**Kick-off memo: six-axis industrial robot arm, 10 kg**

Our customers load machine tools, grind small castings and assemble electronics. They need one floor-mounted six-axis arm that can do all three jobs. We plan 300 a year. Drives and safety circuit stand in an existing cabinet.

**Work**
- Payload 10 kg. Reach 1450 mm from the base's turning axis to the wrist centre.
- The tool flange must take 300 N downward: the load's weight plus 2 g.
- Grippers put the load's centre up to 100 mm ahead of the flange. The arm must hold it there continuously, in any pose.
- Joint speeds from base to flange: 220, 220, 240, 300, 375 and 468°/s.
- Ranges of at least: base ±150°; shoulder 60° back and 130° forward; elbow 270° in all; forearm roll ±150°; wrist bend ±105°; flange ±320°.
- Repeatability ±0.05 mm.

**Fit**
- Mass at most 210 kg.
- With the wrist straight and hoses unplugged, the last 300 mm behind the wrist centre must pass a machine door 150 mm square.
- Floor plate: four M16 anchors on a 315 mm square.
- Tool face: ISO 9409-1-50-4-M6.
- Supply from the cabinet: three-phase 220 V, 4 kW in all.
- Grippers need one 6 bar air line (4 mm tube) and twelve signal wires, led through the arm to the forearm.

**Surroundings and safety**
- IP44: splashes and grinding dust.
- The arm must hold its pose when power fails.
- The first three joints need fixed end stops that catch the loaded arm at full speed. Parts damaged by such a crash must be quick to change.
- A fitter must be able to set every joint's zero on site without measuring equipment.

Materials, processes and suppliers are open.

---

**What the shoulder has to hold**

I start with the arm stretched out level, because that pose sizes everything behind it. The reach has to come from three lengths: how far the shoulder stands ahead of the turning axis, the upper arm and the forearm. I take 183, 602 and 665 mm, with the forearm 20 mm above the elbow axis. The flange lies 95 mm past the wrist centre, so the payload hangs 1.362 m from the shoulder: 10 × 9.81 × 1.362 = 134 N m. My estimated link masses (24, 12, 8.5 and 2.5 kg with their drives) add about 267 N m, for some 400 N m in all.

A shoulder directly over the turning axis would be simpler. It would put the payload 183 mm further out, though, and that alone adds 18 N m. The reducer I want is rated at 412 N m, so the shoulder moves forward.

Axes 1 and 2 share this cycloidal reducer, Ø190, ratio 121, with its own main bearings. Axis 2's 1.8 kW motor gives 7.2 × 121 × 0.8 = 697 N m and axis 1's 1.5 kW motor 581 N m, so the reducer sets the rating on both. Axis 3 has to hold about 142 N m. It gets a smaller cycloidal unit rated at 167 N m and a 750 W motor.

**Iron below, aluminium above**

Base and turret only stand or turn about a vertical axis, so their weight costs no holding torque. I make them in ductile iron. The upper arm is different: about 15 kg of its 24 is casting. In iron with the same walls it would gain some 25 kg, or roughly 70 N m at the shoulder, which the reducer doesn't have. So upper arm, elbow, forearm and wrist body are A356, heat treated to T6.

At 300 a year I choose sand casting for all of these. Cores make the links hollow, and only seats, holes and edges are machined. In return the shapes need draft, blends under the pads, and bosses square to the drills.

The upper arm hangs on one side, with the motors of axes 2 and 3 on the other. A fork would need a second bearing in line with each reducer, and these reducers carry tilt by themselves. At its waist the arm is 128 × 68 mm with 13 mm walls. Taken as a box, it sees about 8 MPa at the 1029 N m peak, so strength isn't what limits it there.

The screwed joints are closer to their limits. Six M14 screws drawn to 80 kN hold the arm by friction: 6 × 80 kN × 0.12 × 47 mm = 2700 N m. Bare screw heads would press on the aluminium at about 500 MPa. Hardened washers, 28 mm across, bring that down to about 187 MPa. Sand-cast A356-T6 can yield from 165 MPa, so the loss of preload is still to be worked out.

**A forearm that goes through the door**

The wrist motors could sit behind the elbow and drive through nested tubes. Those tubes would fill the roll joint's 29 mm bore, which I need for cables and air. So both motors lie across the forearm. They weigh 1.8 kg together and cost axis 3 about 9 N m.

Axis 4 is a hollow strain-wave reducer, 50:1, behind a 14-to-28-tooth belt. The 150 W motor gives 0.48 × 100 × 0.55 = 26 N m. A load 195 mm off the roll axis asks 19. With the load 100 mm ahead of the flange and 2 g on top of weight, I estimate 225 N m of tilt on its bearing, which allows 258.

Axis 5 has a 200 W motor, a 1:1 belt and an 80:1 strain-wave reducer. The reducer's case turns round its fixed hub, which makes the ratio 81. It is rated at 29 N m, and the same load with the wrist's own weight asks about 20.

Axis 6 runs from a 100 W motor through a 20-to-32-tooth belt, a bevel pair that doubles the speed and another 80:1 reducer. That makes 64:1 and 10 N m. Bending the wrist also turns the flange slightly, 1° for every 40°, and the controller has to cancel it.

**Cables past six joints**

The cycloidal reducers have their input gears in the middle, so nothing can pass through them. In the base the harness rolls round the pedestal in a steel spring guard. From the turret's tail a sealed conduit crosses axes 2 and 3 to the elbow. Seven strands then go through an acetal tube in axis 4. They lie loose for at least 500 mm, so 170° of roll twists them 340° per metre. The cable is rated for 360, which is a thin margin.

Six of the strands have plugs or a union behind the elbow's cover, small enough to pass the tube one at a time. The seventh, the earth wire, is screwed down.

**Stops and zeros**

The first three joints end on soft aluminium pieces that crush and are then changed. On axis 1, about 6.7 cm³ of metal at roughly 105 N/mm² takes 700 J, against an estimated 560 J from the stretched, loaded arm. Without their rotors, axes 2 and 3 bring about 300 J and 82 J; what their pieces can take isn't worked out yet.

Every joint has a pair of notches that take a 4 mm key at zero. This also makes the play in the reducers' screw holes harmless, so they need no dowels.

**Putting it together**

Motors, reducers, bearings, belts, bevel gears, seals, plugs and fittings are bought. The motor bracket, the motor plates and the connector plate are laser cut; flanges, pulleys and shafts are turned.

The turret is built with both large drives and lowered onto the base, and six screws go in from under the pedestal. The upper arm follows, then the elbow with its drives. The forearm and wrist are built, wired and zeroed on the bench. They go on as a unit with six M6 screws, reached through a window behind motor 5. Only a cranked ring spanner fits there, which I accept so that axes 5 and 6 keep their zeros when the forearm comes off.

**Against the brief**

- Reach: met, 183 + 602 + 665 = 1450 mm.
- 300 N at the flange: met for the drives and for axis 4's bearing; the tilt on the other reducers' bearings must first be worked out against their ratings. Stretched out, with the links' own weight, this load asks 676 of 1029 N m at axis 2 and about 296 of 412 at axis 3. The links and rotor must accelerate on what remains, so I don't promise 2 g at full stretch.
- 10 kg held 100 mm ahead of the flange: to be tested. Axes 4 and 5 have margin, but axis 3 needs about 152 of its 167 N m and axis 2 about 410 of its 412 N m. If the links weigh more than estimated, axis 2 needs a larger reducer. With 2 g on top of its weight this load would also ask 59 N m of axis 5, whose peak is 56. For such loads I therefore set the controller's limit to 1.5 g on top of weight, which asks 2.5 × 20 = 50 N m. Whether the buyer accepts this, and less than 2 g at full stretch, is still to be asked; if not, axis 5 and perhaps axis 2 need stronger reducers.
- Speeds: met. The motors turn at 4437 rpm (limit 4500) on axes 1 and 2, 4840 (limit 5000) on axis 3, and under 5100 (limit 6000) in the wrist.
- Ranges: met, at ±170°, 70° back and 150° forward, 310°, ±170°, ±120° and ±360°.
- Repeatability: to be tested.
- Mass: met, about 190 of 210 kg.
- Door: met. The forearm is 130 mm wide and about 136 high over its air elbow, against 150.
- Floor plate, tool face, air and signal wires: met, with four 18 mm holes on a 315 mm square, four M6 on a 50 mm circle, a 4 mm tube and twelve cores.
- Supply: 220 V met; 4 kW to be tested. The motors' ratings add up to 4.5 kW, so I set the controller to hold what the whole arm draws to 4 kW. Whether that limit holds, and what it costs in acceleration, is the test.
- IP44: not met. Motors and plugs are tight in themselves, but the turret has open windows and relies on drains. Coolant and grit can fall through it into the base and reach the battery board and the open backs of the connectors, one of which has live 220 V poles. These must be sealed off before release, and then tested. A cap over each back won't go in as things stand, because the power connector leaves only about 2 mm to the side of the box's mouth. Still to be worked out are where the connectors sit, how the harness's eight strands and the base's earth wire leave their room tightly, and how the battery is changed; the model that follows doesn't have that yet.
- Holding without power: met. Every motor has a brake; axis 2's holds 12 × 121 = 1450 N m against about 410.
- End stops: to be tested, axis 1 first. If its motor keeps pushing at its peak, it adds up to 1029 × 34/181 = 193 J. The block can't take that too, so it must grow or the drive cut out in time. Each piece is quick to change: one screw on axes 1 and 2, two on axis 3.
- Zero on site: met, with the key.
- 300 a year: the processes suit it; not costed.

One casting risk remains. The turret's thick back wall beside the rear window may hold a small shrinkage void, so the first casting is to be checked there.

design.py (build123d, millimetres) builds the pieces and their assembly, and ends with product, the parts list, where each made piece names the folder of its shop programs. Its other words: bodies: what moves as one, the first standing still; joins: how the copies of a body hold; joints: a tree, each at 0 in the pose drawn; couples: gears, screws, belts and cables; cables: drawn only; order: each copy with the way it comes from, and how far; show: about six seconds of the product at work; stands: false if it is held, hung or bolted down; mounted: what a wall, door or bench holds; in_place: wound, tied or threaded where it sits; yearly: how many are made in a year; spec: the ratings, loads, sizes and flows of such a product; drives: what moves each axis; tools: tool points with their payload; unit: two parts of one bought reducer or screw. Part 1 of 5:

FILE: design.py
"""Six-axis industrial robot arm: 10 kg payload, 1450 mm reach. The arm points to -x, its upper arm lies at +y."""

import functools
import math
from bisect import bisect
from itertools import accumulate
from typing import NamedTuple

from build123d import *


# ---------------------------------------------------------------- Axes
SHOULDER_AHEAD, SHOULDER_HEIGHT = 183, 475
UPPER_ARM, ELBOW_OFFSET, FOREARM, FLANGE_DROP = 602, 20, 665, 95
ROLL_SEAM = 330  # from axis 3
SEAM_GAP = 1

SHOULDER = Vector(-SHOULDER_AHEAD, 0, SHOULDER_HEIGHT)
ELBOW = SHOULDER + (0, 0, UPPER_ARM)
WRIST = ELBOW + (-FOREARM, 0, ELBOW_OFFSET)

# ---------------------------------------------------------------- Threads and fits
PITCH = {3: 0.5, 4: 0.7, 5: 0.8, 6: 1, 8: 1.25, 10: 1.5, 14: 2, 32: 1.5}
TAP_DRILL = {3: 2.5, 4: 3.3, 5: 4.2, 6: 5, 8: 6.8, 10: 8.5, 14: 12, 32: 30.5}
CLEAR = {3: 3.4, 4: 4.5, 5: 5.5, 6: 6.6, 8: 9, 10: 11, 14: 15.5}
CAP_HEAD = {3: 5.5, 4: 7, 5: 8.5, 6: 10, 8: 13, 10: 16, 14: 21}
HEX_KEY = {3: 2.5, 4: 3, 5: 4, 6: 5, 8: 6, 10: 8, 14: 12}
HEX_HEAD = {6: (10, 4)}  # ISO 4017: across flats, high
SUNK_HEAD = 2.24  # ISO 10642, times the thread
DRILL_POINT = 140
PILOT_PLAY = 0.06  # off the spigot of every pilot
LEAD_IN = 0.5
EDGE_BREAK = 0.4  # on cut edges that lie open to the hand
DRAFT = 1.5
BLEND = 3  # at the foot of cast pads
MARK_WIDE, MARK_LONG = 4, 8  # an axis stands at zero when a 4 mm key enters the notches of both its links
CONDUIT_D, CONDUIT_THREAD, CONDUIT_STUB = 28.5, 32, 11  # corrugated conduit NW 23 in fittings M32 x 1.5


class Holes(NamedTuple):
    """Like holes in one face. The face's z looks at the drill."""

    face: Plane
    spots: list
    d: float
    deep: float
    kind: str = "plain"  # or "tapped", "reamed"
    through: bool = False
    head: tuple = ()  # counterbore or spot face: diameter, depth
    sink: float = 0  # diameter of a countersink
    above: float = 0  # how far the casting stands over the face
    chip_room: float = 3  # pitches that a blind tapped hole is drilled past the tap's tip


class Seat(NamedTuple):
    """A stepped bore: (diameter, depth, lead-in chamfer) from the widest step down."""

    face: Plane
    steps: list
    above: float = 1


class Mark(NamedTuple):
    """A zero mark. The face's origin is the notch's round end; its x looks out of the edge, its z at the cutter."""

    face: Plane
    deep: float


def mark(face, r, angle, deep=6):
    return Mark(Plane(face.location * Rot(0, 0, angle) * Pos(r, 0, 0)), deep)


def facing(way, origin=(0, 0, 0)):
    """A face that looks along an axis; its own x is the product's x, or y on faces that look along x."""
    z = {"X": (1, 0, 0), "Y": (0, 1, 0), "Z": (0, 0, 1)}[way[1]]
    return Plane(origin, x_dir=(0, 1, 0) if way[1] == "X" else (1, 0, 0), z_dir=Vector(z) * (1 if way[0] == "+" else -1))


def circle_of(diameter, count, start=0):
    angles = [math.radians(start + 360 * k / count) for k in range(count)]
    return [(diameter / 2 * math.cos(a), diameter / 2 * math.sin(a)) for a in angles]


def both_sides(spots):
    """The spots and their mirror images in the face's x axis."""
    return [*spots, *((u, -v) for u, v in spots if v)]


def grid_of(u, v):
    return [(a * u / 2, b * v / 2) for a in (-1, 1) for b in (-1, 1)]


# ---------------------------------------------------------------- Cycloidal joints (axes 1 and 2 alike, axis 3 smaller)
class Cycloidal(NamedTuple):
    """Sizes along the axis count from the motor's face toward the output."""

    rim_d: float
    pilot_d: float
    output_d: float
    bolt_circle: float
    bolt: int
    ledge_at: float  # the motor flange lies on the casting here
    rim_from: float
    rim_to: float
    case_to: float
    output_at: float
    output_bolt: int
    output_spots: list
    boss_d: float
    frame: float  # motor flange, square
    motor_pilot: tuple
    motor_circle: float
    motor_bolt: int
    shaft: tuple
    key: float
    sleeve_d: float
    seal: tuple
    windows: tuple  # in the output's face, over the cranks: circle, diameter
    washer: tuple  # hardened, under the output screws that bear on aluminium: bore, outside, thickness


LARGE = Cycloidal(190, 160, 128, 175, 8, 20, 32, 56, 90, 103, 14, both_sides([(43, 0), (-43, 0), (40.5, 28.5), (-40.5, 28.5)]),
                  158, 130, (110, 5), 145, 8, (22, 45), 6, 36, (52, 7), (70, 24), (15, 28, 5))
SMALL = Cycloidal(145, 124, 105, 135, 6, 36, 46, 66, 94, 106, 10, both_sides([(33.5, 0), (-33.5, 0), (30.5, 20.5), (-30.5, 20.5)]),
                  120, 80, (70, 3), 90, 6, (19, 35), 6, 30, (45, 7), (44, 20), (10.5, 20, 4))
CASE_BOLTS, CASE_PILOT, CYCLOIDAL_RATIO = 16, 5, 121
MOTOR_1_FACE, MOTOR_2_FACE, MOTOR_3_FACE = 260, -6, -32
MOTOR_2_TURN = 45
BIG_MOTOR_LENGTH, MOTOR_3_LENGTH = 219, 148
SQUARE_BOSS, SQUARE_BOSS_CORNERS, SQUARE_BOSS_HIGH = 84, 112, 30
O_RING_CORD = 2
SEAL_WASHER = (6.7, 10, 1)  # under each input gear's screw, so that no grease reaches the motor
GREASE_PORT_R, GREASE_PORT_SLANT, GREASE_PORT_SUNK = 71, 25, 3.5  # fill and vent, beside the large motors

AXIS_1 = Plane((0, 0, MOTOR_1_FACE), x_dir=(-1, 0, 0), z_dir=(0, 0, -1))
AXIS_2 = facing("+Y", SHOULDER + (0, MOTOR_2_FACE, 0))
AXIS_3 = facing("+Y", ELBOW + (0, MOTOR_3_FACE, 0))

# ---------------------------------------------------------------- Base
FOOT_R, FOOT_THICK, FOOT_PARTING = 178, 22, 19
ANCHOR_PITCH, ANCHOR_D = 315, 18
EAR = [(150, 66), (249, 16)]  # along the diagonal, half width
DRUM_R, DRUM_TOP_R, DRUM_TOP, DRUM_WALL = 166, 161, 189.2, 13
PEDESTAL_R, PEDESTAL_HOLLOW_R, PEDESTAL_PLATE = 77, 62, 22
PEDESTAL_TOP = MOTOR_1_FACE - LARGE.output_at
PEDESTAL_RIM = 4
BOX_ROWS = [(80, 142, 160, 183), (165, 135, 152, 176), (231, 127, 132, 151)]  # x, half width, shoulder, crown
BOX_END, BOX_WALL, BOX_CORNER, BOX_LIP = BOX_ROWS[-1][0], 12, 22, 21
RIB_HALF, RIB_TOP, POST, POST_TOP = 21, 184, (196, 208), 203  # the rib carries the stop of axis 1; the post at its end, x from and to, the zero mark
STOP_BLOCK, STOP_BLOCK_X, STOP_SEAT = (25.4, 34), 181, 186  # square bar 1 inch, and its length
STOP_POCKET, STOP_TENON, STOP_TENON_PLAY = (24, 28, 5), 10, 0.2  # the block's tenon hands the blow to the rib: the pocket along x and y and its corners, the tenon's height
STOP_POCKET_FLOOR = STOP_SEAT - STOP_TENON - 0.5
STOP_SCREW_SEAT = (17.5, 10.5)
LOCATING_PITCH, LOCATING_D = 230, 10  # two pins in the floor plate place the robot
DRAIN_HOSE_D, DRAIN_HOSE_Y, DRAIN_HOSE_Z, DRAIN_CLIP = 8, LARGE.windows[0] / 2, 46, (118, 52)  # old grease of axis 1 is let out behind the connector plate
HOSE_BOSS, HOSE_BOSS_FACE = 16, 75  # on the pedestal, square to the drill of that hose's hole: diameter, x
GASKET, PLATE = 1, 4.76
PLATE_FACE = BOX_END + GASKET + PLATE
PLATE_SPOTS = [(-115, 118), (0, 143), (115, 118), (-115, 30), (-47, 30), (47, 30), (115, 30)]
CONNECTOR_Y, CONNECTOR_Z = (-86, -8), 81
CONNECTOR_HOLES, CONNECTOR_CUTOUT = (32, 83), (35, 65)  # heavy-duty connector, size 10B
AIR_INLET = (64, 94)
GUARD_D, CLIP_SCREW_R, CLIP_ANGLE, TURRET_CLIP_ANGLE = 40, 133, -75, -60  # base and turret each hold one end of the harness's spring guard
BOARD_AT, BOARD_SIZE, BOARD_HOLES, BOARD_THICK, BOARD_SPACER = (62, 65), (76, 46), (68, 38), 1.6, 8
HOLDER_AT, HOLDER_PEGS, HOLDER_PEG_D = (-20, 0), [(2.75, 6), (49.23, -6)], 2.64  # AA cell holder

REAR = facing("+X", (BOX_END, 0, 0))
BASE_SEAT = Seat(facing("+Z", (0, 0, PEDESTAL_TOP + PEDESTAL_RIM)), [(LARGE.output_d, PEDESTAL_RIM, LEAD_IN)])
UNDER_PEDESTAL = facing("-Z", (0, 0, PEDESTAL_TOP - PEDESTAL_PLATE))
SPOT_FACE = 1.5
BASE_HOLES = {
    "anchors": Holes(facing("+Z", (0, 0, FOOT_THICK)), grid_of(ANCHOR_PITCH, ANCHOR_PITCH), ANCHOR_D, FOOT_THICK, through=True, sink=ANCHOR_D + 2 * EDGE_BREAK),
    "reducer": Holes(UNDER_PEDESTAL, LARGE.output_spots, CLEAR[14], PEDESTAL_PLATE, through=True, head=(23, SPOT_FACE), above=3),
    "drain": Holes(facing("+X", (FOOT_R + 2, 0, 10.5)).rotated((0, 19, 0)), [(0, 0)], 6, 46, through=True),  # under the connector box
    "plate": Holes(REAR, PLATE_SPOTS, 5, 14, "tapped"),
    "clip": Holes(facing("+Z", (0, 0, FOOT_THICK)), circle_of(2 * CLIP_SCREW_R, 1, CLIP_ANGLE), 6, 12, "tapped", above=1),
    "earth": Holes(facing("+Z", (0, 0, FOOT_THICK)), [(125, 12)], 6, 12, "tapped", head=(16, 1), above=1),
    "stop": Holes(facing("+Z", (STOP_BLOCK_X, 0, STOP_POCKET_FLOOR)), [(0, 0)], 5, 9, "tapped"),
    "hose clip": Holes(facing("+Z", (0, 0, FOOT_THICK)), [DRAIN_CLIP], 6, 12, "tapped", head=(16, 1), above=1),
    "locating": Holes(facing("-Z"), circle_of(LOCATING_PITCH, 2, 90), LOCATING_D, 12, "reamed"),
    "grease": Holes(facing("+Z", (0, DRAIN_HOSE_Y, PEDESTAL_TOP)), [(0, 0)], 10, PEDESTAL_PLATE, "tapped", True),
    "hose": Holes(facing("+X", (HOSE_BOSS_FACE, DRAIN_HOSE_Y, DRAIN_HOSE_Z)), [(0, 0)], DRAIN_HOSE_D + 0.5, 28, through=True),
}
GREASE_SEAT = Holes(facing("-Z", UNDER_PEDESTAL.origin + (0, DRAIN_HOSE_Y, 0)), [(0, 0)], 10, PEDESTAL_PLATE, through=True, head=(23, SPOT_FACE), above=3)
BASE_MARK = mark(Plane.XY.offset(POST_TOP), POST[1] - 3, 0, 9)

# ---------------------------------------------------------------- Turret
# Rows: x and z of the back, x and z of the belly, widths to -y and +y, place of the widest line, fullness of the four quarters.
TURRET_ROWS = [
    (156, 195, -112, 195, 156, 156, 0.42, 2, 2, 2, 2),
    (130, 275, -100, 255, 153, 150, 0.42, 2.6, 2.7, 2.7, 2.5),
    (88, 352, -136, 297, 148, 134, 0.43, 3.5, 3.7, 4.1, 2.3),
    (34, 438, -178, 318, 136, 112, 0.44, 4.4, 4.4, 5.4, 2.3),
    (-24, 511, -228, 348, 118, 94, 0.46, 4.4, 4.5, 5.2, 2.5),
    (-88, 567, -271, 383, 99, 82, 0.48, 4, 4.2, 3.8, 3),
]
TURRET_NOSE, TURRET_WALL, TURRET_BACK_WALL = (-124, 0.52, 0.52), 13, 24
TURRET_FOOT, RIM_R, RIM_TOP = 190, 161, 199
SKIRT = [(154, 202), (146, 228), (135, 254), (121, 280), (100, 310)]
SKIRT_HOLLOW, SKIRT_HOLLOW_BLEND = [(107, 180), (146, 180), (144, 204), (129, 240), (107, 240)], 6  # the floor over it carries the arm, and is as thick as the ledge
LEDGE, RIM_BORE = 15, LARGE.rim_d + 2
SHOULDER_SEAM, SHOULDER_COLLAR_R, SHOULDER_RING_R = 58, 110, 106
SIDE_WINDOW = {  # x, z of the throat and of the chamfer's outer edge
    "throat": [(-183, 563), (-245, 537), (-271, 475), (-246, 411), (-190, 368), (-130, 345), (-62, 336), (-25, 352), (-24, 402), (-52, 466), (-85, 511), (-125, 547)],
    "edge": [(-183, 571), (-250, 543), (-280, 475), (-253, 402), (-194, 354), (-128, 329), (-50, 314), (2, 328), (7, 392), (-24, 462), (-62, 513), (-113, 553)],
    "planes": [(-76, -0.11, 0.19), (-92, -0.13, 0.22)],  # y at axis 2, and its slopes along x and z
}
REAR_WINDOW = {  # x, y of one half
    "throat": [(-88, 0), (-77, 44), (-52, 70), (-15, 81), (25, 81), (58, 70), (80, 42), (90, 0)],
    "edge": [(-95, 0), (-84, 46), (-57, 76), (-14, 93), (32, 96), (70, 86), (95, 54), (107, 0)],
    "planes": [(436, -1.06), (459, -1.25)],  # z at axis 1, and its slope along x
}
TAIL = [(50, 112), (111, 100), (165, 75), (200, 43), (216, 0)]
TAIL_TOP, TAIL_SLOPE, TAIL_BOTTOM = (111, 319), 34, [(125, 203), (220, 215)]
TAIL_WALL, TAIL_FLOOR, TAIL_COVER, TAIL_COVER_EDGE = 9, 222, 10, 4
TAIL_HATCH = (36, 92, 104, 20)  # down the slope: from, to, width, corner radius
TAIL_PORT = (160, 244)
TAIL_PORT_D, TAIL_PORT_SEAT, TAIL_PORT_BOSS, TAIL_DRAIN = 37, 64, (46, 52), (14, 17)  # the boss inside: diameter, y; the drain and its chamfer
DRAIN_FLAT, DRAIN_FLAT_BELOW = 16, 51  # cast round each drain in the tail's floor, square to the drill: diameter, depth under the cover's seat
TAIL_BLOCK_UNDER = POST_TOP + 1.5
LUG_R, LUG_WIDE, LUG_TOP, LUG_HOLE_Z = 165, 20, 215, 207
FINGER_R, FINGER_ROOT, FINGER_WIDE, FINGER_TOP = 191, 140, 22, (208, 199)  # meets the stop block just past 170 degrees; its top at the lug and at the tip
FINGER_LUG = dict(wide=24, top=221, hole=214)  # the front lug, which carries it
PAD_FACE, NEAR_PADS, NEAR_PAD, NEAR_PAD_PITCH = 168, [(-21, 260), (51, 260)], (60, 22), 39
FAR_PAD_AT, FAR_PAD, PAD_DRAFT = (29, 270), (26, 50), 4
STOP_BOSS_R, STOP_BOSS, STOP_BOSS_FACE, STOP_BOSSES = 133, 26, 105, (184, 96)  # angles of their screws behind the upright
REAR_BOSS_TOP = 82  # the rear boss runs on up to this angle, under its dog's nose
STOP_DOG = dict(nose=42, nose_half=7, thick=22, angles=(209.5, 250.5))  # the arm's lug meets each dog square on its nose
ZERO_PLATE = dict(wide=30, near=33, step=57, far=110, seat=111, under=117, top=125, screw=45)  # y, and heights over axis 2
ZERO_PLATE_PLAY = 0.02  # in its pocket

TAIL_FACE = Plane((TAIL_TOP[0], 0, TAIL_TOP[1]), x_dir=(1, 0, 0), z_dir=(0, 0, 1)).rotated((0, TAIL_SLOPE, 0))
TAIL_SEAT = TAIL_FACE.offset(-TAIL_COVER)
TAIL_SPOTS = both_sides([(16, 0), (16, 82), (103, 33)])
STOP_BOSS_FACES = [facing("+Y", SHOULDER + (STOP_BOSS_R * math.sin(math.radians(a)), STOP_BOSS_FACE, STOP_BOSS_R * math.cos(math.radians(a)))) for a in STOP_BOSSES]
LUG_FACES = [facing("+X", (LUG_R, 0, FINGER_LUG["hole"] if k == 3 else LUG_HOLE_Z)).location for k in range(6)]
LUG_FACES = [Plane(Rot(0, 0, 60 * k) * place) for k, place in enumerate(LUG_FACES)]
FLOOR_CLIP_ANGLE = 67.5  # between two of the reducer's screws
LEDGE_1 = facing("-Z", (0, 0, MOTOR_1_FACE - LARGE.ledge_at))
LEDGE_2 = AXIS_2.offset(LARGE.ledge_at)
CASE_SPOTS = {size.rim_d: circle_of(size.bolt_circle, CASE_BOLTS, 180 / CASE_BOLTS) for size in (LARGE, SMALL)}
TURRET_SEATS = {
    "axis 1": Seat(facing("-Z", (0, 0, TURRET_FOOT)), [(RIM_BORE, LEDGE_1.origin.Z - TURRET_FOOT, 1), (LARGE.boss_d, LEDGE_1.origin.Z - TURRET_FOOT + LEDGE + 1, 1)]),
    "axis 2": Seat(facing("+Y", SHOULDER + (0, SHOULDER_SEAM, 0)), [(RIM_BORE, SHOULDER_SEAM - LEDGE_2.origin.Y, 1), (LARGE.boss_d, SHOULDER_SEAM - LEDGE_2.origin.Y + LEDGE + 1, 1)]),
    "conduit": Seat(facing("+Y", (TAIL_PORT[0], TAIL_PORT_SEAT + 26, TAIL_PORT[1])), [(TAIL_PORT_D, 26, 0), (TAP_DRILL[CONDUIT_THREAD], 26 + CONDUIT_STUB + 6, 0)]),
}
TURRET_HOLES = {
    "reducer 1": Holes(LEDGE_1, CASE_SPOTS[LARGE.rim_d], 8, LEDGE, "tapped", True),
    "clips": Holes(LEDGE_1, both_sides(circle_of(LARGE.bolt_circle, 1, FLOOR_CLIP_ANGLE)), 6, LEDGE, "tapped", True),
    "earth": Holes(LEDGE_1, [(LARGE.bolt_circle / 2, 0)], 6, LEDGE, "tapped", True),
    "guard": Holes(facing("-Z", (0, 0, TURRET_FOOT)), circle_of(2 * CLIP_SCREW_R, 1, -TURRET_CLIP_ANGLE), 6, 12, "tapped"),
    "conduit": Holes(facing("+Y", (TAIL_PORT[0], TAIL_PORT_SEAT, TAIL_PORT[1])), [(0, 0)], CONDUIT_THREAD, TAIL_PORT_SEAT - TAIL_PORT_BOSS[1], "tapped", True),
    "reducer 2": Holes(LEDGE_2, CASE_SPOTS[LARGE.rim_d], 8, LEDGE, "tapped", True),
    "near pads": Holes(facing("-Y", (0, -PAD_FACE, 0)), [(x, z + k * NEAR_PAD_PITCH / 2) for x, z in NEAR_PADS for k in (-1, 1)], 8, 12, "tapped", sink=8 + 2 * EDGE_BREAK),
    "far pad": Holes(facing("+Y", (FAR_PAD_AT[0], PAD_FACE, FAR_PAD_AT[1])), [(0, 0)], 6, 12, "tapped"),
    "far pad ends": Holes(facing("+Y", (FAR_PAD_AT[0], PAD_FACE, FAR_PAD_AT[1])), [(0, -15), (0, 15)], 5, 10, "tapped", sink=5 + 2 * EDGE_BREAK),
    "low stop": Holes(STOP_BOSS_FACES[0], [(0, 0)], 10, 16, "tapped"),
    "rear stop": Holes(STOP_BOSS_FACES[1], [(0, 0)], 10, 16, "tapped"),
    "drain": Holes(facing("-Y", (TAIL_PORT[0], -78, TAIL_PORT[1])).rotated((0, 0, 32)), [(0, 0)], TAIL_DRAIN[0], TAIL_WALL + 6, through=True, sink=TAIL_DRAIN[1], above=1),
    "tail cover": Holes(TAIL_SEAT, TAIL_SPOTS, 4, 8, "tapped"),
    "floor drains": Holes(TAIL_SEAT.offset(-DRAIN_FLAT_BELOW), both_sides([(83, 36)]), 6.6, 25, through=True),  # drilled through the hatch
    "zero plate": Holes(facing("+Z", SHOULDER + (0, ZERO_PLATE["screw"], ZERO_PLATE["seat"])), [(0, 0)], 5, 9.5, "tapped"),
    **{f"lug {k}": Holes(face, [(0, 0)], 4, 6, "tapped", sink=4 + 2 * EDGE_BREAK) for k, face in enumerate(LUG_FACES) if k},
}
TURRET_MARK = mark(facing("-Z", (0, 0, TAIL_BLOCK_UNDER)), POST[1] - 3, 0, 7)

# ---------------------------------------------------------------- Upper arm, about axis 2
# Rows: y and z of the outer face, y and z of the inner face, half width, fullness outside and inside.
ARM_ROWS = [
    (60, -105, 60, 105, 105, 2, 2),
    (112, -105, 90, 105, 105, 2, 2),
    (171, -80, 116, 107, 105, 2.5, 2),
    (208, -10, 140, 117, 101, 3.4, 2.1),
    (230, 85, 154, 142, 90, 3.9, 2.6),
    (242, 180, 155, 195, 75, 3.9, 3.3),
    (226, 275, 151, 275, 67, 3.9, 3.7),
    (206, 375, 138, 375, 64, 3.9, 3.7),
    (186, 470, 117, 455, 68, 3.7, 3),
    (166, 555, 91, 498, 76, 3.2, 2.4),
    (130, 637, 71, 514, 84, 2.8, 2),
    (85, 684, 59, 518, 84, 2, 2),
    (51, 686, 51, 518, 84, 2, 2),
]
ARM_HOLLOW = [
    (206, 70, 168, 70, 44, 2.6, 2.6), (222, 130, 165, 130, 64, 3.2, 2.8), (229, 190, 168, 190, 61, 3.6, 3.2), (213, 275, 164, 275, 54, 3.6, 3.5),
    (193, 375, 151, 375, 51, 3.6, 3.5), (175, 460, 129, 460, 54, 3.4, 3), (160, 520, 104, 520, 58, 3, 3),
]
ARM_VENT = ((-30, 132, 505), (-44, 128, 562), 28)  # carries the core's upper end
ARM_LOW_FACE, ARM_TOP_FACE = ARM_ROWS[0][0], ARM_ROWS[-1][0]
LOW_OUTPUT, TOP_OUTPUT = MOTOR_2_FACE + LARGE.output_at, MOTOR_3_FACE + SMALL.output_at
LOW_FLOOR, TOP_FLOOR = LOW_OUTPUT + 22, TOP_OUTPUT + 16
LOW_BOWL = [(68, LOW_FLOOR), (79, 124), (85, 137), (89, 260)]
TOP_BOWL = [(53, TOP_FLOOR), (60, 93), (64, 101), (67, 200)]
LOW_RIM = dict(y=183, tilt=-16, radii=(86, 86), flare=26)  # the chamfer round each bowl
TOP_RIM = dict(y=133, tilt=26, radii=(64, 71), flare=20)
LOW_RECESS, TOP_RECESS, OUTPUT_PILOT = LARGE.pilot_d + 6, SMALL.pilot_d + 6, 7
ZERO_LUG = (30, 112, 168, 100, ZERO_PLATE["top"])  # wide, y from, y to, z from, z to
STOP_LUG = (30, 62, 112, 494, 524)
RIDGE, RIDGE_HIGH = [(80, 26), (95, 16), (115, 9), (150, 6), (200, 5), (260, 5), (320, 5), (380, 5), (440, 5), (480, 6), (510, 9), (530, 16), (545, 26)], 1.2  # z, half width
ARM_EARTH = 52  # over axis 2, on the lower bowl's floor
CLAMP_PITCH, CLAMP_SEATS = 72, [(231, 144), (173, 486)]  # y, z; the rear hole of each pair holds the conduit, the front one is free for a tool's hoses
CLIP_SPACER = (14, 15)  # diameter, length

ARM_SEATS = {
    "axis 2": Seat(facing("+Y", (0, LOW_OUTPUT - OUTPUT_PILOT, 0)).reverse(), [(LARGE.output_d, OUTPUT_PILOT, LEAD_IN)]),
    "axis 3": Seat(facing("+Y", (0, TOP_OUTPUT - OUTPUT_PILOT, UPPER_ARM)).reverse(), [(SMALL.output_d, OUTPUT_PILOT, LEAD_IN)]),
}
ARM_HOLES = {
    "reducer 2": Holes(facing("+Y", (0, LOW_FLOOR, 0)), LARGE.output_spots, CLEAR[14], LOW_FLOOR - LOW_OUTPUT, through=True, head=(LARGE.washer[1] + 1, SPOT_FACE), above=1),
    "reducer 3": Holes(facing("+Y", (0, TOP_FLOOR, UPPER_ARM)), SMALL.output_spots, CLEAR[10], TOP_FLOOR - TOP_OUTPUT, through=True, head=(SMALL.washer[1] + 1, SPOT_FACE), above=1),
    "earth": Holes(facing("+Y", (0, LOW_FLOOR, ARM_EARTH)), [(0, 0)], 6, 12, "tapped", head=(16, 1), above=1),
    "grease 2": Holes(facing("+Y", (0, LOW_FLOOR, 0)), [(0, 34)], 10, LOW_FLOOR - LOW_OUTPUT, "tapped", True),
    "grease 3": Holes(facing("+Y", (0, TOP_FLOOR, UPPER_ARM)), [(0, -16)], 10, TOP_FLOOR - TOP_OUTPUT, "tapped", True),
    **{name: Holes(facing("+Y", (0, y + 1, z)), [(-CLAMP_PITCH / 2, 0), (CLAMP_PITCH / 2, 0)], 6, 16, "tapped", head=(17.5, 1), above=12)
       for name, (y, z) in zip(("low clamp", "top clamp"), CLAMP_SEATS)},
}
ELBOW_MARK_R = 81  # the marks of axes 3 to 5 lie underneath
ARM_MARKS = {
    "axis 2": mark(facing("-Y", (0, ZERO_LUG[1], 0)), ZERO_LUG[4] - 5, 90, 5),
    "axis 3": mark(facing("-Y", (0, ARM_TOP_FACE, UPPER_ARM)), ELBOW_MARK_R, -90),
    "the top lug": mark(facing("-Y", (0, STOP_LUG[1], UPPER_ARM)), UPPER_ARM - STOP_LUG[3] - 7, -90, 3),
}

# ---------------------------------------------------------------- Elbow housing, about axis 3
ELBOW_FRONT, ELBOW_SEAM, ELBOW_HUB_R, ROLL_R = -ROLL_SEAM + SEAM_GAP / 2, 50, 84, 58.5
# Rows: x, top, bottom, widths to -y and +y, fullness above and below.
ELBOW_ROWS = [
    (ELBOW_FRONT, ELBOW_OFFSET + ROLL_R, ELBOW_OFFSET - ROLL_R, ROLL_R, ROLL_R, 2, 2),
    (-277, 80, -42, 56, 56, 2.4, 2.4),
    (-217, 82, -45, 55, 54, 2.9, 2.7),
    (-147, 85, -53, 53, 53, 3.3, 2.9),
    (-77, 86, -68, 50, 53, 3.5, 3),
    (0, 85, -85, 43, 57, 3.2, 3),
]
ELBOW_NOSE, ELBOW_WALL = (86, 0.5, 0.3), 5.5
ELBOW_WINDOW = {  # x, z
    "throat": [(0, 64), (-42, 59), (-75, 41), (-87, 10), (-75, -22), (-42, -51), (0, -63), (45, -44), (63, 0), (45, 45)],
    "edge": [(0, 73), (-52, 68), (-95, 48), (-111, 12), (-95, -27), (-51, -60), (0, -73), (51, -51), (73, 0), (51, 52)],
    "planes": [(-23, 0.15, 0), (-34, 0.19, 0)],
}
ELBOW_LEDGE_BACK, ELBOW_LIP = -13, -29
BULKHEAD = dict(at=(-33, 6), r=63, back=-6)  # shuts the window of motor 3 off from the belt's room: x and z, radius, y
LEAD_WAY, LEAD_WAY_D, LEAD_WAY_LONG = (-94, -23, 8), 18, 8  # through it, for that motor's two cables
TOP_PADS, TOP_PAD, TOP_PAD_FACE, TOP_PAD_PITCH = (-213, -61), (46, 16), 92, 15
HATCH = [(-114, 49), (-283, 43)]  # x and half height of the side cover, about its middle line
HATCH_Z, HATCH_FACE, HATCH_CORNER, HATCH_COVER = 18, 57, 8, 4
HATCH_OPENING = (-270, -128, 72, 14)  # x from, x to, height, corner radius
HATCH_SPOTS = both_sides([(-122, 42), (-200, 40), (-276, 36)])
PORT_X, PORT_D, PORT_END = -238, 42, 97
BUFFER = dict(r=(93, 111), angle=175, half=24.2, thick=18, screws=8)  # the stop of axis 3; angles from +x up: its middle, and from there to the arm's lug at the blow and to each screw
BUFFER_R, BUFFER_SCREW_SEAT, BUFFER_BACK = sum(BUFFER["r"]) / 2, (11, 6.5), 38
BUFFER_DOWEL, DOWEL_SUNK, DOWEL_GRIP, DOWEL_PLAY = (10, 20), 11, 0.02, 0.03  # takes the blow off the screws
BUFFER_SPOTS = both_sides([(u - BUFFER_R, v) for u, v in circle_of(2 * BUFFER_R, 1, BUFFER["screws"])])

# Axis 4, along x from axis 3
ROLL = dict(rim_d=110, pilot_d=90, hub_d=85, bolt_circle=102, bolts=12, hub_circle=62, hub_bolts=6, rim=12, pilot=22.5, hub=8, shaft_d=38, bore=29, shaft=13, ratio=50)
ELBOW_ROOM_FROM, HUB_PILOT = -305, 3  # the reducer's rim lies on the elbow's front face, in the forearm's mouth
ROLL_WASHER = (6.4, 12, 1.6)  # captive on its screw, ISO 10644
BELT_PITCH, BELT_WIDE, BELT_BACK, PITCH_LINE, GROOVE_D, GROOVE_DEEP = 5, 9, 1.7, 0.57, 3.175, 2.2  # HTD 5M
PULLEY_WIDE, PULLEY_FLANGE, PULLEY_FLANGE_OVER, PULLEY_BOSS = 10.5, 1.2, 1.6, (11, 1.5)
SMALL_SHAFT, SHAFT_FLAT = 8, 0.8
SERVO = dict(frame=40, corners=(54, 48), pilot=(30, 2.5), spots=circle_of(46, 2, 45), long=92)
ROLL_SERVO = {**SERVO, "long": 110}
TILT_SERVO = dict(frame=60, corners=(80, 74), pilot=(50, 3), spots=circle_of(70, 4, 45), long=95)
SERVO_SHAFT, SERVO_PILOT_PLAY = 18, 0.3
BELTS = {4: (14, 28, 175), 5: (32, 32, 580), 6: (20, 32, 385)}  # teeth on the motor, on the driven shaft, length
ROLL_PULLEY_HUB, ROLL_PULLEY_SEAT, ROLL_PULLEY_STAGGER = (48, 26), 8, 0.7  # the stagger keeps each pulley's shoulder off the other's teeth
MOTOR_4_FACE, BRACKET_SHEET, BRACKET_PAD = -259, 2.66, -30
BRACKET_SPOTS, BRACKET_FOOT = [(-242, 22), (-202, 22)], (-192, -14, 34)  # x, z; end, lower and upper edge
ELBOW_EARTH, ELBOW_CLIP = (-148, 16), (-180, 17)  # x, z of bosses as high as the bracket's
TUBE = dict(d=28.2, bore=25, flange=(50, 2), length=85)


def pitch_d(teeth):
    return teeth * BELT_PITCH / math.pi


def centres(axis):
    """Centre distance of a belt stage, from its length."""
    small, large, length = BELTS[axis]
    run = length - BELT_PITCH * (small + large) / 2
    return (run + math.sqrt(run ** 2 - 2 * (pitch_d(large) - pitch_d(small)) ** 2)) / 4


LEDGE_3 = facing("+Y", (0, MOTOR_3_FACE + SMALL.ledge_at, 0))
LEDGE_4 = facing("-X", (ELBOW_FRONT, 0, ELBOW_OFFSET))
HATCH_SEAT = facing("+Y", (0, HATCH_FACE, HATCH_Z))
BUFFER_SEAT = Plane(facing("+Y", (0, HATCH_FACE, 0)).location * Rot(0, 0, -BUFFER["angle"]) * Pos(BUFFER_R, 0))
ELBOW_SEATS = {
    "axis 3": Seat(facing("+Y", (0, ELBOW_SEAM, 0)), [(SMALL.rim_d + 2, ELBOW_SEAM - LEDGE_3.origin.Y, LEAD_IN), (SMALL.boss_d, ELBOW_SEAM - ELBOW_LEDGE_BACK + 1, LEAD_IN)]),
    "axis 4": Seat(LEDGE_4, [(ROLL["pilot_d"], ELBOW_ROOM_FROM - ELBOW_FRONT + 1, LEAD_IN)]),
}
ELBOW_HOLES = {
    "reducer 3": Holes(LEDGE_3, CASE_SPOTS[SMALL.rim_d], 6, 11.5, "tapped", chip_room=2),
    "reducer 4": Holes(LEDGE_4, circle_of(ROLL["bolt_circle"], ROLL["bolts"], 15), 4, 10, "tapped"),
    "cover": Holes(HATCH_SEAT, HATCH_SPOTS, 4, 8, "tapped"),
    "bracket": Holes(facing("+Y", (0, BRACKET_PAD, 0)), [(x, -z) for x, z in BRACKET_SPOTS], 5, 11, "tapped"),
    **{name: Holes(facing("+Y", (x, BRACKET_PAD, z)), [(0, 0)], 6, 11, "tapped") for name, (x, z) in (("earth", ELBOW_EARTH), ("clip", ELBOW_CLIP))},
    "buffer": Holes(BUFFER_SEAT, BUFFER_SPOTS, 6, 10, "tapped"),
    "dowel": Holes(BUFFER_SEAT, [(0, 0)], BUFFER_DOWEL[0] - DOWEL_GRIP, DOWEL_SUNK, "reamed"),
    "pads": Holes(facing("+Z", (0, 0, TOP_PAD_FACE)), [(x, k * TOP_PAD_PITCH) for x in TOP_PADS for k in (-1, 0, 1)], 6, 9, "tapped", sink=6 + 2 * EDGE_BREAK),
}
ELBOW_MARKS = {"axis 3": mark(ELBOW_SEATS["axis 3"].face, ELBOW_MARK_R, 90), "axis 4": mark(ELBOW_SEATS["axis 4"].face, ROLL_R - 3, 90)}

# ---------------------------------------------------------------- Forearm, about the wrist centre
FOREARM_BACK = FOREARM - ROLL_SEAM - SEAM_GAP / 2
# Rows: x, half height, half width, fullness.
FOREARM_ROWS = [(FOREARM_BACK, ROLL_R, ROLL_R, 2), (313, 60, 61, 2.7), (278, 61.5, 63.5, 3.6), (228, 62, 65, 4.4), (158, 61.5, 65, 5), (78, 58, 65, 5), (0, 48.5, 64.5, 4.6)]
FOREARM_NOSE, FOREARM_WALL, FOREARM_HOLLOW = (-43, 0.13, 0.13), 5, (88, 302)
COVER_SEAM, LONG_COVER_END, SHORT_COVER_END, COVER_GAP, COVER_ROOM = 50, 313, 168, 0.4, 59.4
LONG_COVER_SPOTS = both_sides([(-34.5, 0), (0, 38.5), (90, 48), (189, 49), (304, 34)])
SHORT_COVER_SPOTS = both_sides([(-34.5, 0), (0, 38.5), (90, 48), (161, 49)])
COVER_SEAT = 3  # under the screw heads
# The belt wells and their webs
WELL_R, WELL_HALF, WELL_WIDENS, WELL_FLOOR = 30.5, 40, 90, 45.5
LONG_WELL_END, SHORT_WELL_END, LONG_COVER_ROOM_END = 295, 158, 250
WELL_CORNER = 6.5
WEB, WEB_WINDOW_HALF, WEB_FROM = (30, 38), 23, 97
FORK = (-23.5, 40)  # the inner faces of the cheeks
CHEEK_BOSS = (62, 0.6)  # the milled seat of reducer 5: diameter, height over the cast cheek
CHEEK_CONE = (41, 48)  # radius of the thick cheek at its inner face, and where the tool barrel passes it
FORK_R, SWING, SWING_ROOM = 47.5, 122, 1.5
AIR_PORTS_AT, AIR_PORTS_SEAT, AIR_PORTS_RECESS, AIR_PORTS_CIRCLE = (236, -28), 58, 35, 21
FOREARM_CEILING, AIR_FITTING_STUB, AIR_FEED_THREAD = 50, 3.5, 10  # under the air ports and the socket
SOCKET_AT, SOCKET_SEAT, SOCKET_FLANGE, SOCKET_HOLES, SOCKET_BODY = (188, -9), 60.5, 31, 24, 20
AIR_ELBOW_AT, AIR_ELBOW_SEAT = (153, -44), 57
MOTOR_PLATE, MOTOR_PLATE_HOLES, MOTOR_PLATE_SHEET, TENSION_TRAVEL = (50, 72), (30, 60), 3.04, 3
TILT_PLATE, TILT_PLATE_HOLES, TILT_WINDOW = (96, 72), (80, 60), (67, 64)
FOREARM_CLIP, FOREARM_EARTH = (166, -17.5), (68, 0)  # x, z
# The rear wall, which is screwed to reducer 4
HUB_DEEP = ROLL["rim"] + ROLL["hub"] - SEAM_GAP  # from the seam to the reducer's face
ROLL_WALL, CABLE_WAY_D, BACK_FACE_D = 11.5, 46, 79  # between two milled faces; the inner one is cut through the cable way
SERVICE_WINDOW, SPANNER_NOTCH = (278, 36, 74), (294, 16, 54)  # x, long, high: behind motor 5; a cranked ring spanner swings 45 degrees or more on each of that wall's screws

# Axes 5 and 6
TILT = dict(rim_d=79, pilot_d=62, hub_d=56, bolt_circle=71, bolts=8, hub_circle=42, hub_bolts=6, pilot_from=13, rim_from=24, rim_to=36, ratio=80)
TURN = dict(rim_d=70, pilot_d=50, hub_d=44, bolt_circle=62, bolts=8, hub_circle=22, hub_bolts=6, pilot_from=46, rim_from=59, rim_to=71, hub_to=75, ratio=80)
PILOT_BEARING, SHAFT_BEARING, WRIST_BEARING = (8, 22, 7), (8, 19, 6), (30, 42, 7)  # 608, 698, 61806
TILT_BEARING, TILT_BEARING_AT, GEAR_ROOM_END = (6, 19, 6), 6.8, 4  # 626, in a wall of the wrist body
PINION_BEARING, PINION_BEARING_AT = (12, 24, 6), 39.5  # 6901
CARTRIDGE_SHIM, PINION_SHIM = 0.46, (8, 14, 0.5)  # both are picked at assembly, to set the bevel gears' mesh
BEVEL_MODULE, BEVEL_TEETH, BEVEL_FACE, BEVEL_BACKLASH = 1, (36, 18), 6, 0.1
BEVEL_HUBS = ((16, 20), (14, 30))  # diameter, and its end from the cones' apex
CARTRIDGE = dict(nose=14.5, land_d=14, body_d=43, flange_d=58, flange_from=41, bolt_circle=50, bolts=4)
BEVEL_SEAL, BEVEL_SEAL_AT = (16, 7), 30  # a lip seal between the cartridge's bearings keeps the gears' grease off the belt
PULLEY_FROM = 46
BEARING_GRIP, BEARING_SLIDE, BEARING_FLOAT = 0.01, 0.02, 0.5  # one ring of each bearing is pressed, the other slides

# ---------------------------------------------------------------- Wrist body and tool flange
WRIST_BARREL = [(40, FORK[0] + 1.5), (43.5, -4), (45.5, 16), (46, FORK[1] - 0.7)]  # radius, y
TOOL_BARREL_R, TOOL_BARREL_END, GEAR_ROOM_D, PINION_ROOM_D = 42, 67, 39, 21
GEAR_PORTS = {"fill": (0, -32, TOOL_BARREL_R), "vent": (-5, 6, 43)}  # y, z, x of the mouth; new grease goes in under the pinion and drives the old out past the mesh
FLANGE_D, FLANGE_TOP = 63, 72
TOOL_FACE = dict(circle=50, recess=(31.5, 6), pin=6)  # ISO 9409-1-50-4-M6

LONG_SEAT, SHORT_SEAT = facing("+Y", (0, COVER_SEAM, 0)), facing("-Y", (0, -COVER_SEAM, 0))
MOTOR_5 = facing("+Y", (centres(5), WEB[1], 0))
MOTOR_6 = facing("-Y", (centres(6), -WEB[1], 0))
ROLL_SPOTS = circle_of(ROLL["hub_circle"], ROLL["hub_bolts"], 30)
CARTRIDGE_SPOTS = circle_of(CARTRIDGE["bolt_circle"], CARTRIDGE["bolts"], 45)
TILT_SPOTS = circle_of(TILT["hub_circle"], TILT["hub_bolts"], 30)
FOREARM_SEATS = {
    "axis 4": Seat(facing("+X", (FOREARM_BACK, 0, 0)), [(ROLL["rim_d"] + 1, HUB_DEEP - HUB_PILOT, LEAD_IN), (ROLL["hub_d"], HUB_DEEP, LEAD_IN),
                                                        (TUBE["flange"][0] + 0.2, HUB_DEEP + TUBE["flange"][1], 0), (CABLE_WAY_D, FOREARM_BACK - FOREARM_HOLLOW[1] + 1, 0)]),
    "pilot bearing": Seat(facing("+Y", (0, WELL_FLOOR, 0)), [(PILOT_BEARING[1] + BEARING_SLIDE, WELL_FLOOR - FORK[1] + 1, LEAD_IN)]),
    "cartridge": Seat(facing("-Y", (0, -WELL_FLOOR, 0)), [(CARTRIDGE["flange_d"] + 1, WELL_FLOOR - CARTRIDGE["flange_from"] + CARTRIDGE_SHIM, 0), (CARTRIDGE["body_d"], WELL_FLOOR + FORK[0] + 1, LEAD_IN)]),
    "air ports": Seat(facing("+Z", (*AIR_PORTS_AT, AIR_PORTS_SEAT + 1)), [(AIR_PORTS_RECESS, 1, 0)], 5),
    "socket": Seat(facing("+Z", (*SOCKET_AT, SOCKET_SEAT + 1)), [(SOCKET_FLANGE + 13, 1, 0), (SOCKET_BODY + 1, 14, 0)], 2),
}
BACK_FACE_X = FOREARM_BACK - HUB_DEEP - ROLL_WALL
BACK_FACE = Seat(facing("-X", (FOREARM_HOLLOW[1], 0, 0)), [(BACK_FACE_D, BACK_FACE_X - FOREARM_HOLLOW[1], 0)])
FOREARM_HOLES = {
    "reducer 4": Holes(facing("+X", (FOREARM_BACK - HUB_DEEP, 0, 0)), ROLL_SPOTS, CLEAR[6], ROLL_WALL, through=True),
    "long cover": Holes(LONG_SEAT, LONG_COVER_SPOTS, 3, 6, "tapped"),
    "short cover": Holes(SHORT_SEAT, SHORT_COVER_SPOTS, 3, 6, "tapped"),
    "plate 5": Holes(MOTOR_5, grid_of(*TILT_PLATE_HOLES), 4, WEB[1] - WEB[0], "tapped", True),
    "plate 6": Holes(MOTOR_6, grid_of(*MOTOR_PLATE_HOLES), 4, WEB[1] - WEB[0], "tapped", True),
    "earth": Holes(facing("+Y", (FOREARM_EARTH[0], WELL_FLOOR, FOREARM_EARTH[1])), [(0, 0)], 6, 11, "tapped"),
    "clip": Holes(facing("+Y", (FOREARM_CLIP[0], -WEB[0], FOREARM_CLIP[1])), [(0, 0)], 6, 9, "tapped"),
    "reducer 5": Holes(facing("+Y", (0, WELL_FLOOR, 0)), TILT_SPOTS, CLEAR[4], WELL_FLOOR - FORK[1], through=True, sink=4 * SUNK_HEAD),
    "cartridge": Holes(facing("-Y", (0, CARTRIDGE_SHIM - CARTRIDGE["flange_from"], 0)), CARTRIDGE_SPOTS, 3, 7, "tapped"),
    "air ports": Holes(facing("+Z", (*AIR_PORTS_AT, AIR_PORTS_SEAT)), circle_of(AIR_PORTS_CIRCLE, 6), 5, AIR_PORTS_SEAT - FOREARM_CEILING, "tapped", True),
    "air feed": Holes(facing("+Z", (*AIR_PORTS_AT, AIR_PORTS_SEAT)), [(0, 0)], AIR_FEED_THREAD, AIR_PORTS_SEAT - FOREARM_CEILING, "tapped", True),
    "socket": Holes(facing("+Z", (*SOCKET_AT, SOCKET_SEAT)), grid_of(SOCKET_HOLES, SOCKET_HOLES), 3, SOCKET_SEAT - FOREARM_CEILING, "tapped", True),
    "air elbow": Holes(facing("+Z", (*AIR_ELBOW_AT, AIR_ELBOW_SEAT + 1)), [(0, 0)], 5, AIR_ELBOW_SEAT + 1 - WELL_HALF + 1, "tapped", True, (10, 1), above=4),
}
TILT_MARK_ANGLE = 130
FOREARM_MARKS = {"axis 4": mark(FOREARM_SEATS["axis 4"].face, ROLL_R - 6, -90), "axis 5": mark(LONG_SEAT, 41, TILT_MARK_ANGLE, COVER_SEAM - FORK[1])}

WRIST_SEATS = {
    "axis 5": Seat(facing("+Y", (0, WRIST_BARREL[-1][1], 0)), [(TILT["rim_d"] + 1, WRIST_BARREL[-1][1] - TILT["rim_from"], LEAD_IN), (TILT["pilot_d"], WRIST_BARREL[-1][1] - TILT["pilot_from"] + 0.5, LEAD_IN)]),
    "tilt bearing": Seat(facing("+Y", (0, TILT["pilot_from"] - 0.5, 0)), [(TILT_BEARING[1] - BEARING_GRIP, TILT["pilot_from"] - 0.5 - TILT_BEARING_AT, LEAD_IN), (16, TILT["pilot_from"] - GEAR_ROOM_END, 0)]),
    "bearing": Seat(facing("-Y", (0, WRIST_BARREL[0][1], 0)), [(WRIST_BEARING[1] + BEARING_SLIDE, WRIST_BEARING[2] + BEARING_FLOAT, LEAD_IN), (GEAR_ROOM_D, GEAR_ROOM_END - WRIST_BARREL[0][1], 0)]),
    "axis 6": Seat(facing("-Z", (0, 0, -TOOL_BARREL_END)), [(TURN["rim_d"] + 0.6, TOOL_BARREL_END - TURN["rim_from"], LEAD_IN), (TURN["pilot_d"], TOOL_BARREL_END - TURN["pilot_from"] + 0.5, LEAD_IN),
                                                            (PINION_BEARING[1] + BEARING_SLIDE, TOOL_BARREL_END - PINION_BEARING_AT + BEARING_FLOAT, LEAD_IN), (PINION_ROOM_D, TOOL_BARREL_END - 11.5, 0)]),
}
WRIST_HOLES = {
    "reducer 5": Holes(facing("+Y", (0, TILT["rim_from"], 0)), circle_of(TILT["bolt_circle"], TILT["bolts"], 22.5), 3, 9, "tapped"),
    "reducer 6": Holes(facing("-Z", (0, 0, -TURN["rim_from"])), circle_of(TURN["bolt_circle"], TURN["bolts"], 22.5), 3, 8.5, "tapped"),
}
for port, (y, z, x) in GEAR_PORTS.items():
    WRIST_HOLES[f"{port} way"] = Holes(facing("+X", (x, y, z)), [(0, 0)], TAP_DRILL[6], x - PINION_ROOM_D / 2 + 2, through=True, above=1)
    WRIST_HOLES[port] = Holes(facing("+X", (x, y, z)), [(0, 0)], 6, 9, "tapped", above=1)
WRIST_MARKS = {"axis 5": mark(WRIST_SEATS["axis 5"].face, 42.5, TILT_MARK_ANGLE), "axis 6": mark(WRIST_SEATS["axis 6"].face, TOOL_BARREL_R - 3, 0)}
FLANGE_MARK = mark(facing("-Z"), FLANGE_D / 2 - 3, 0)  # in line with the tool's pin hole


# ================================================================ Modelling helpers
def turned(profile):
    """The solid that a profile of (radius, z) sweeps about z."""
    return Solid.revolve(Face(Wire.make_polygon([(r, 0, z) for r, z in profile])), 360, Axis.Z)


def rod(a, b, d):
    a, b = Vector(a), Vector(b)
    return Solid.make_cylinder(d / 2, (b - a).length, Plane(a, z_dir=b - a))


def block(x0, x1, y0, y1, z0, z1):
    return Solid.make_box(x1 - x0, y1 - y0, z1 - z0, Plane((x0, y0, z0)))


def drilled_depth(holes):
    """To the end of the full diameter; a blind hole goes on past its tap or reamer."""
    blind = not holes.through
    return holes.deep + blind * {"tapped": holes.chip_room * PITCH.get(holes.d, 0), "reamed": 1.5}.get(holes.kind, 0)


def drill_d(holes):
    return {"tapped": TAP_DRILL.get(holes.d), "reamed": round(holes.d - 0.2, 1)}.get(holes.kind, holes.d)


def hole_shape(holes):
    r, top = holes.d / 2, holes.above + 0.01
    if holes.head:
        mouth = [(holes.head[0] / 2, top), (holes.head[0] / 2, -holes.head[1]), (r, -holes.head[1])]
    elif holes.sink:
        mouth = [(holes.sink / 2 + top, top), (r, r - holes.sink / 2)]
    else:
        mouth = [(r, top)]
    if holes.through:
        end = [(r, -holes.deep - 0.01), (0, -holes.deep - 0.01)]
    else:
        core, deep = drill_d(holes) / 2, drilled_depth(holes)
        end = [(r, -holes.deep), *([(core, -holes.deep), (core, -deep)] if core < r else []), (0, -deep - core / math.tan(math.radians(DRILL_POINT / 2)))]
    return turned([(0, top), *mouth, *end])


def drill(*groups):
    """Cuts groups of holes from the part that is being built."""
    add([holes.face * Pos(spot) * shape for holes in groups for shape in [hole_shape(holes)] for spot in holes.spots], mode=Mode.SUBTRACT)


def bore(*seats):
    """Cuts stepped bores from the part that is being built."""
    for seat in seats:
        profile, floor = [(0, seat.above), (seat.steps[0][0] / 2 + seat.steps[0][2], seat.above)], 0
        for d, deep, lead in seat.steps:
            profile += [(d / 2 + lead, -floor), (d / 2, -floor - lead)] if lead else [(d / 2, -floor)]
            profile.append((d / 2, -deep))
            floor = deep
        add(seat.face * turned([*profile, (0, -floor)]), mode=Mode.SUBTRACT)


def notch(*marks):
    """Cuts zero marks from the part that is being built."""
    for face, deep in marks:
        outline = face.offset(1) * Pos((MARK_LONG + MARK_WIDE / 2) / 2, 0) * Rot(0, 0, 90) * obround(MARK_LONG + MARK_WIDE / 2, MARK_WIDE)
        add(Solid.extrude(outline.face(), face.z_dir * -(deep + 1)), mode=Mode.SUBTRACT)


def blended(body, bosses, radius=BLEND):
    """A casting with bosses on it, and a blend round the foot of each."""
    whole = body.fuse(*bosses).solid()
    return whole.fillet(radius, new_edges(body, *bosses, combined=whole))


def section(ax, az, bx, bz, left, right, belly, *fullness):
    """A closed outline across the line from a to b, which lies in the parting plane y = 0. Fullness 2 is an ellipse, 5 nearly square; full outlines lean in from the parting."""
    a, b, edges = Vector(ax, 0, az), Vector(bx, 0, bz), []
    middle, along = b + (a - b) * belly, (a - b).normalized()
    for wide, powers in ((-left, fullness[:2]), (right, fullness[2:])):
        lean, fine = [math.tan(math.radians(DRAFT)) * min(n - 2, 1) * abs(wide) for n in powers], []
        for k in range(161):
            c, s, half = math.cos(k * math.pi / 160), math.sin(k * math.pi / 160), int(k > 80)
            q = (abs(c) ** powers[half] + abs(s) ** powers[half]) ** (-1 / powers[half])
            fine.append(middle + along * (c * q * (((a, b)[half] - middle).length - lean[half] * s * q)) + Vector(0, wide * s * q, 0))
        run = [0, *accumulate((q - p).length for p, q in zip(fine, fine[1:]))]
        spots = [(bisect(run, s := run[-1] * k / 16) - 1, s) for k in range(1, 16)]
        points = [a, *(fine[i] + (fine[i + 1] - fine[i]) * ((s - run[i]) / (run[i + 1] - run[i])) for i, s in spots), b]
        ways = [(Vector(0, way * wide, 0) - along * slope).normalized() * (run[-1] / 16) for way, slope in zip((1, -1), lean)]
        edges.append(Edge.make_spline(points, ways, parameters=list(range(17)), scale=False))
    return Wire(edges)


def nose(row, depth, *squareness):
    """Rows that round off the end beyond a row; a small squareness keeps the width, as on a barrel."""
    ax, az, bx, bz, left, right, belly = row[:7]
    span, cx, cz, rows = math.hypot(ax - bx, az - bz), bx + (ax - bx) * belly, bz + (az - bz) * belly, []
    for angle in (15, 30, 45, 58, 70, 79, 85, 88):
        f, out = math.cos(math.radians(angle)), depth * math.sin(math.radians(angle)) / span
        x, z = cx + (az - bz) * out, cz - (ax - bx) * out
        rows.append((x + (ax - cx) * f, z + (az - cz) * f, x + (bx - cx) * f, z + (bz - cz) * f, left * f ** squareness[0], right * f ** squareness[1], *row[6:]))
    return rows


def inset(rows, wall, back=0):
    """The rows of the room inside a wall, which may be thicker at the first point of each row."""
    parts, more = [wall / math.hypot(r[0] - r[2], r[1] - r[3]) for r in rows], (back or wall) / wall
    return [(ax + (bx - ax) * f * more, az + (bz - az) * f * more, bx + (ax - bx) * f, bz + (az - bz) * f, left - wall, right - wall, *rest) for (ax, az, bx, bz, left, right, *rest), f in zip(rows, parts)]


def sculpted(rows, count, at=Plane.XY):
    """A smooth solid through the rows, lofted at even steps on curves that never overshoot them."""
    steps = [(math.dist(a[:2], b[:2]) + math.dist(a[2:4], b[2:4]) + max(abs(a[4] - b[4]), abs(a[5] - b[5]))) / 2 for a, b in zip(rows, rows[1:])]
    rates = [[(v - u) / h for u, v in zip(a, b)] for a, b, h in zip(rows, rows[1:], steps)]
    slopes = [rates[0], *([2 * p * q / (p + q) if p * q > 0 else 0 for p, q in zip(a, b)] for a, b in zip(rates, rates[1:])), rates[-1]]
    outlines = []
    for i in range(count):
        s, k = i * sum(steps) / (count - 1), 0
        while k < len(steps) - 1 and s > steps[k]:
            s, k = s - steps[k], k + 1
        t, h = s / steps[k], steps[k]
        row = [(1 + 2 * t) * (1 - t) ** 2 * a + t * (1 - t) ** 2 * h * p + t * t * (3 - 2 * t) * b + t * t * (t - 1) * h * q for a, b, p, q in zip(rows[k], rows[k + 1], slopes[k], slopes[k + 1])]
        outlines.append(at * section(*row))
    return Solid.make_loft(outlines)


def smooth_ring(points):
    """A closed curve through an even number of points, in two halves."""
    count = len(points)
    ways = [(points[(k + 1) % count] - points[k - 1]) * (2 / 3) - (points[(k + 2) % count] - points[k - 2]) / 12 for k in (0, count // 2)]
    halves = ((points[:count // 2 + 1], ways), ([*points[count // 2:], points[0]], ways[::-1]))
    return Wire([Edge.make_spline(half, ends, parameters=list(range(len(half))), scale=False) for half, ends in halves])


def funnel(inside, throat, edge, out, reach=2.0):
    """A window: straight from the inside to its throat, then a chamfer that runs on past its outer edge, and out."""
    flare = [a + (b - a) * reach for a, b in zip(throat, edge)]
    way = Vector(out).normalized()
    far = max(p.dot(way) for p in flare) + 10
    return Solid.make_loft([smooth_ring(ring) for ring in (inside, throat, flare, [p + way * (far - p.dot(way)) for p in flare])], ruled=True)


def side_rings(window, centre):
    """Throat and outer edge of a window in a side wall."""
    return [[Vector(x, y + along * (x - centre.X) + up * (z - centre.Z), z) for x, z in window[ring]] for ring, (y, along, up) in zip(("throat", "edge"), window["planes"])]


def pad(face, outline, deep, draft=3):
    """A boss whose top is the outline on that face, and which widens into the casting."""
    return Solid.extrude_taper((face * outline).face(), face.z_dir * -deep, -draft)


def rounded(wide, high, radius):
    with BuildSketch() as outline:
        RectangleRounded(wide, high, radius)
    return outline.sketch


def obround(long, wide):
    """A slot's outline, long along its face's y."""
    with BuildSketch() as outline:
        SlotOverall(long, wide, rotation=90)
    return outline.sketch


# ================================================================ Base
def box_outline(half, shoulder, crown, wall=0):
    """Section of the connector box: flat below, crowned above."""
    low, half, shoulder = FOOT_PARTING + wall, half - wall, shoulder - wall
    top = half - (shoulder - low) * math.tan(math.radians(DRAFT))
    with BuildSketch() as outline:
        with BuildLine():
            Polyline((-top, shoulder), (-half, low), (half, low), (top, shoulder))
            ThreePointArc((top, shoulder), (0, crown - wall), (-top, shoulder))
        make_face()
        fillet(outline.vertices().group_by(Axis.Y)[-1], max(BOX_CORNER - wall, 10))
        if wall:
            fillet(outline.vertices().group_by(Axis.Y)[0], 5)
    return outline.sketch


def box_loft(rows, wall=0):
    return Solid.make_loft([(facing("+X", (x, 0, 0)) * box_outline(*sizes, wall)).face().outer_wire() for x, *sizes in rows])


def foot_outline():
    (root, root_half), (tip, tip_half) = EAR
    with BuildSketch() as outline:
        Circle(FOOT_R)
        with PolarLocations(0, 4, 45):
            Polygon((root, -root_half), (tip, -tip_half), (tip, tip_half), (root, root_half), align=None)
        fillet([v for v in outline.vertices() if math.hypot(v.X, v.Y) > tip], 8)
        fillet([v for v in outline.vertices() if abs(math.hypot(v.X, v.Y) - FOOT_R) < 0.01 and min(abs(v.X), abs(v.Y)) > 1], 40)
    return outline.sketch


def base_rib(stock):
    """From the drum to the post, with the stop block's seat between them."""
    (front, rear), root, seat = POST, DRUM_R - 16, 2 * STOP_BLOCK_X - POST[0]
    with BuildPart() as rib:
        add(pad(facing("+Z", ((root + rear) / 2, 0, POST_TOP)), rounded(rear - root, 2 * RIB_HALF, 3), 50, DRAFT))
        with BuildSketch(Plane.XZ):
            Polygon((0, RIB_TOP), (seat - 0.2, RIB_TOP), (seat, STOP_SEAT + stock), (front - 0.5, STOP_SEAT + stock), (front, POST_TOP), (0, POST_TOP), align=None)
        extrude(amount=2 * RIB_HALF, both=True, mode=Mode.SUBTRACT)
    return rib.part


@functools.cache
def base_skin(stock=0):
    parting = Plane.XY.offset(FOOT_PARTING) * foot_outline()
    with BuildPart() as drum:
        with BuildSketch(Plane.XZ):
            Polygon((0, 5), (DRUM_R + 0.5, 5), (DRUM_TOP_R, DRUM_TOP), (0, DRUM_TOP), align=None)
        revolve(axis=Axis.Z)
    with BuildPart() as skin:
        extrude(parting, -FOOT_PARTING, taper=DRAFT)
        extrude(parting, FOOT_THICK - FOOT_PARTING, taper=35)
        with BuildSketch(Plane.XZ) as cove:
            Polygon((0, FOOT_PARTING), (DRUM_R + 5, FOOT_PARTING), (DRUM_R + 5, FOOT_THICK), (DRUM_R, FOOT_THICK), (DRUM_R - 1, FOOT_THICK + 10), (0, FOOT_THICK + 10), align=None)
            fillet(cove.vertices().sort_by_distance((DRUM_R, FOOT_THICK, 0))[0], 4)
        revolve(axis=Axis.Z)
        add(blended(blended(drum.part, [box_loft(BOX_ROWS)], 2 * BLEND), [base_rib(stock)], BLEND - 0.5))
    return skin.part


def drum_room(top):
    """The ring round the pedestal, in which the harness turns, up to that height."""
    rim = PEDESTAL_TOP + PEDESTAL_RIM
    with BuildPart() as room:
        with BuildSketch(Plane.XZ) as ring:
            Polygon((PEDESTAL_R + 3, FOOT_THICK), (DRUM_R - DRUM_WALL, FOOT_THICK), (DRUM_TOP_R - DRUM_WALL, DRUM_TOP), (DRUM_TOP_R - DRUM_WALL - 1, top),
                    (0, top), (0, rim), (PEDESTAL_R, rim), align=None)
            fillet(ring.vertices().group_by(Axis.Y)[0], 6)
        revolve(axis=Axis.Z)
        add(BASE_HOLES["hose"].face * disc(HOSE_BOSS, -12, 0), mode=Mode.SUBTRACT)
    return room.part


def box_room(end):
    """The room behind the connector plate, and its mouth out to that x."""
    with BuildPart() as room:
        add(box_loft(BOX_ROWS, BOX_WALL))
        add(block(0, BOX_END - BOX_WALL, -200, 200, 0, 200), mode=Mode.INTERSECT)
        Cylinder(PEDESTAL_R + 40, 500, mode=Mode.SUBTRACT)
        extrude(REAR.offset(-BOX_WALL - 2) * box_outline(*BOX_ROWS[-1][1:], BOX_LIP), end - BOX_END + BOX_WALL + 2)
    return room.part


def pedestal_hollow(low):
    top = PEDESTAL_TOP - PEDESTAL_PLATE
    return turned([(0, low), (PEDESTAL_HOLLOW_R + 3, low), (PEDESTAL_HOLLOW_R + 4, FOOT_PARTING), (PEDESTAL_HOLLOW_R + 1, top - 3), (PEDESTAL_HOLLOW_R - 2, top), (0, top)])
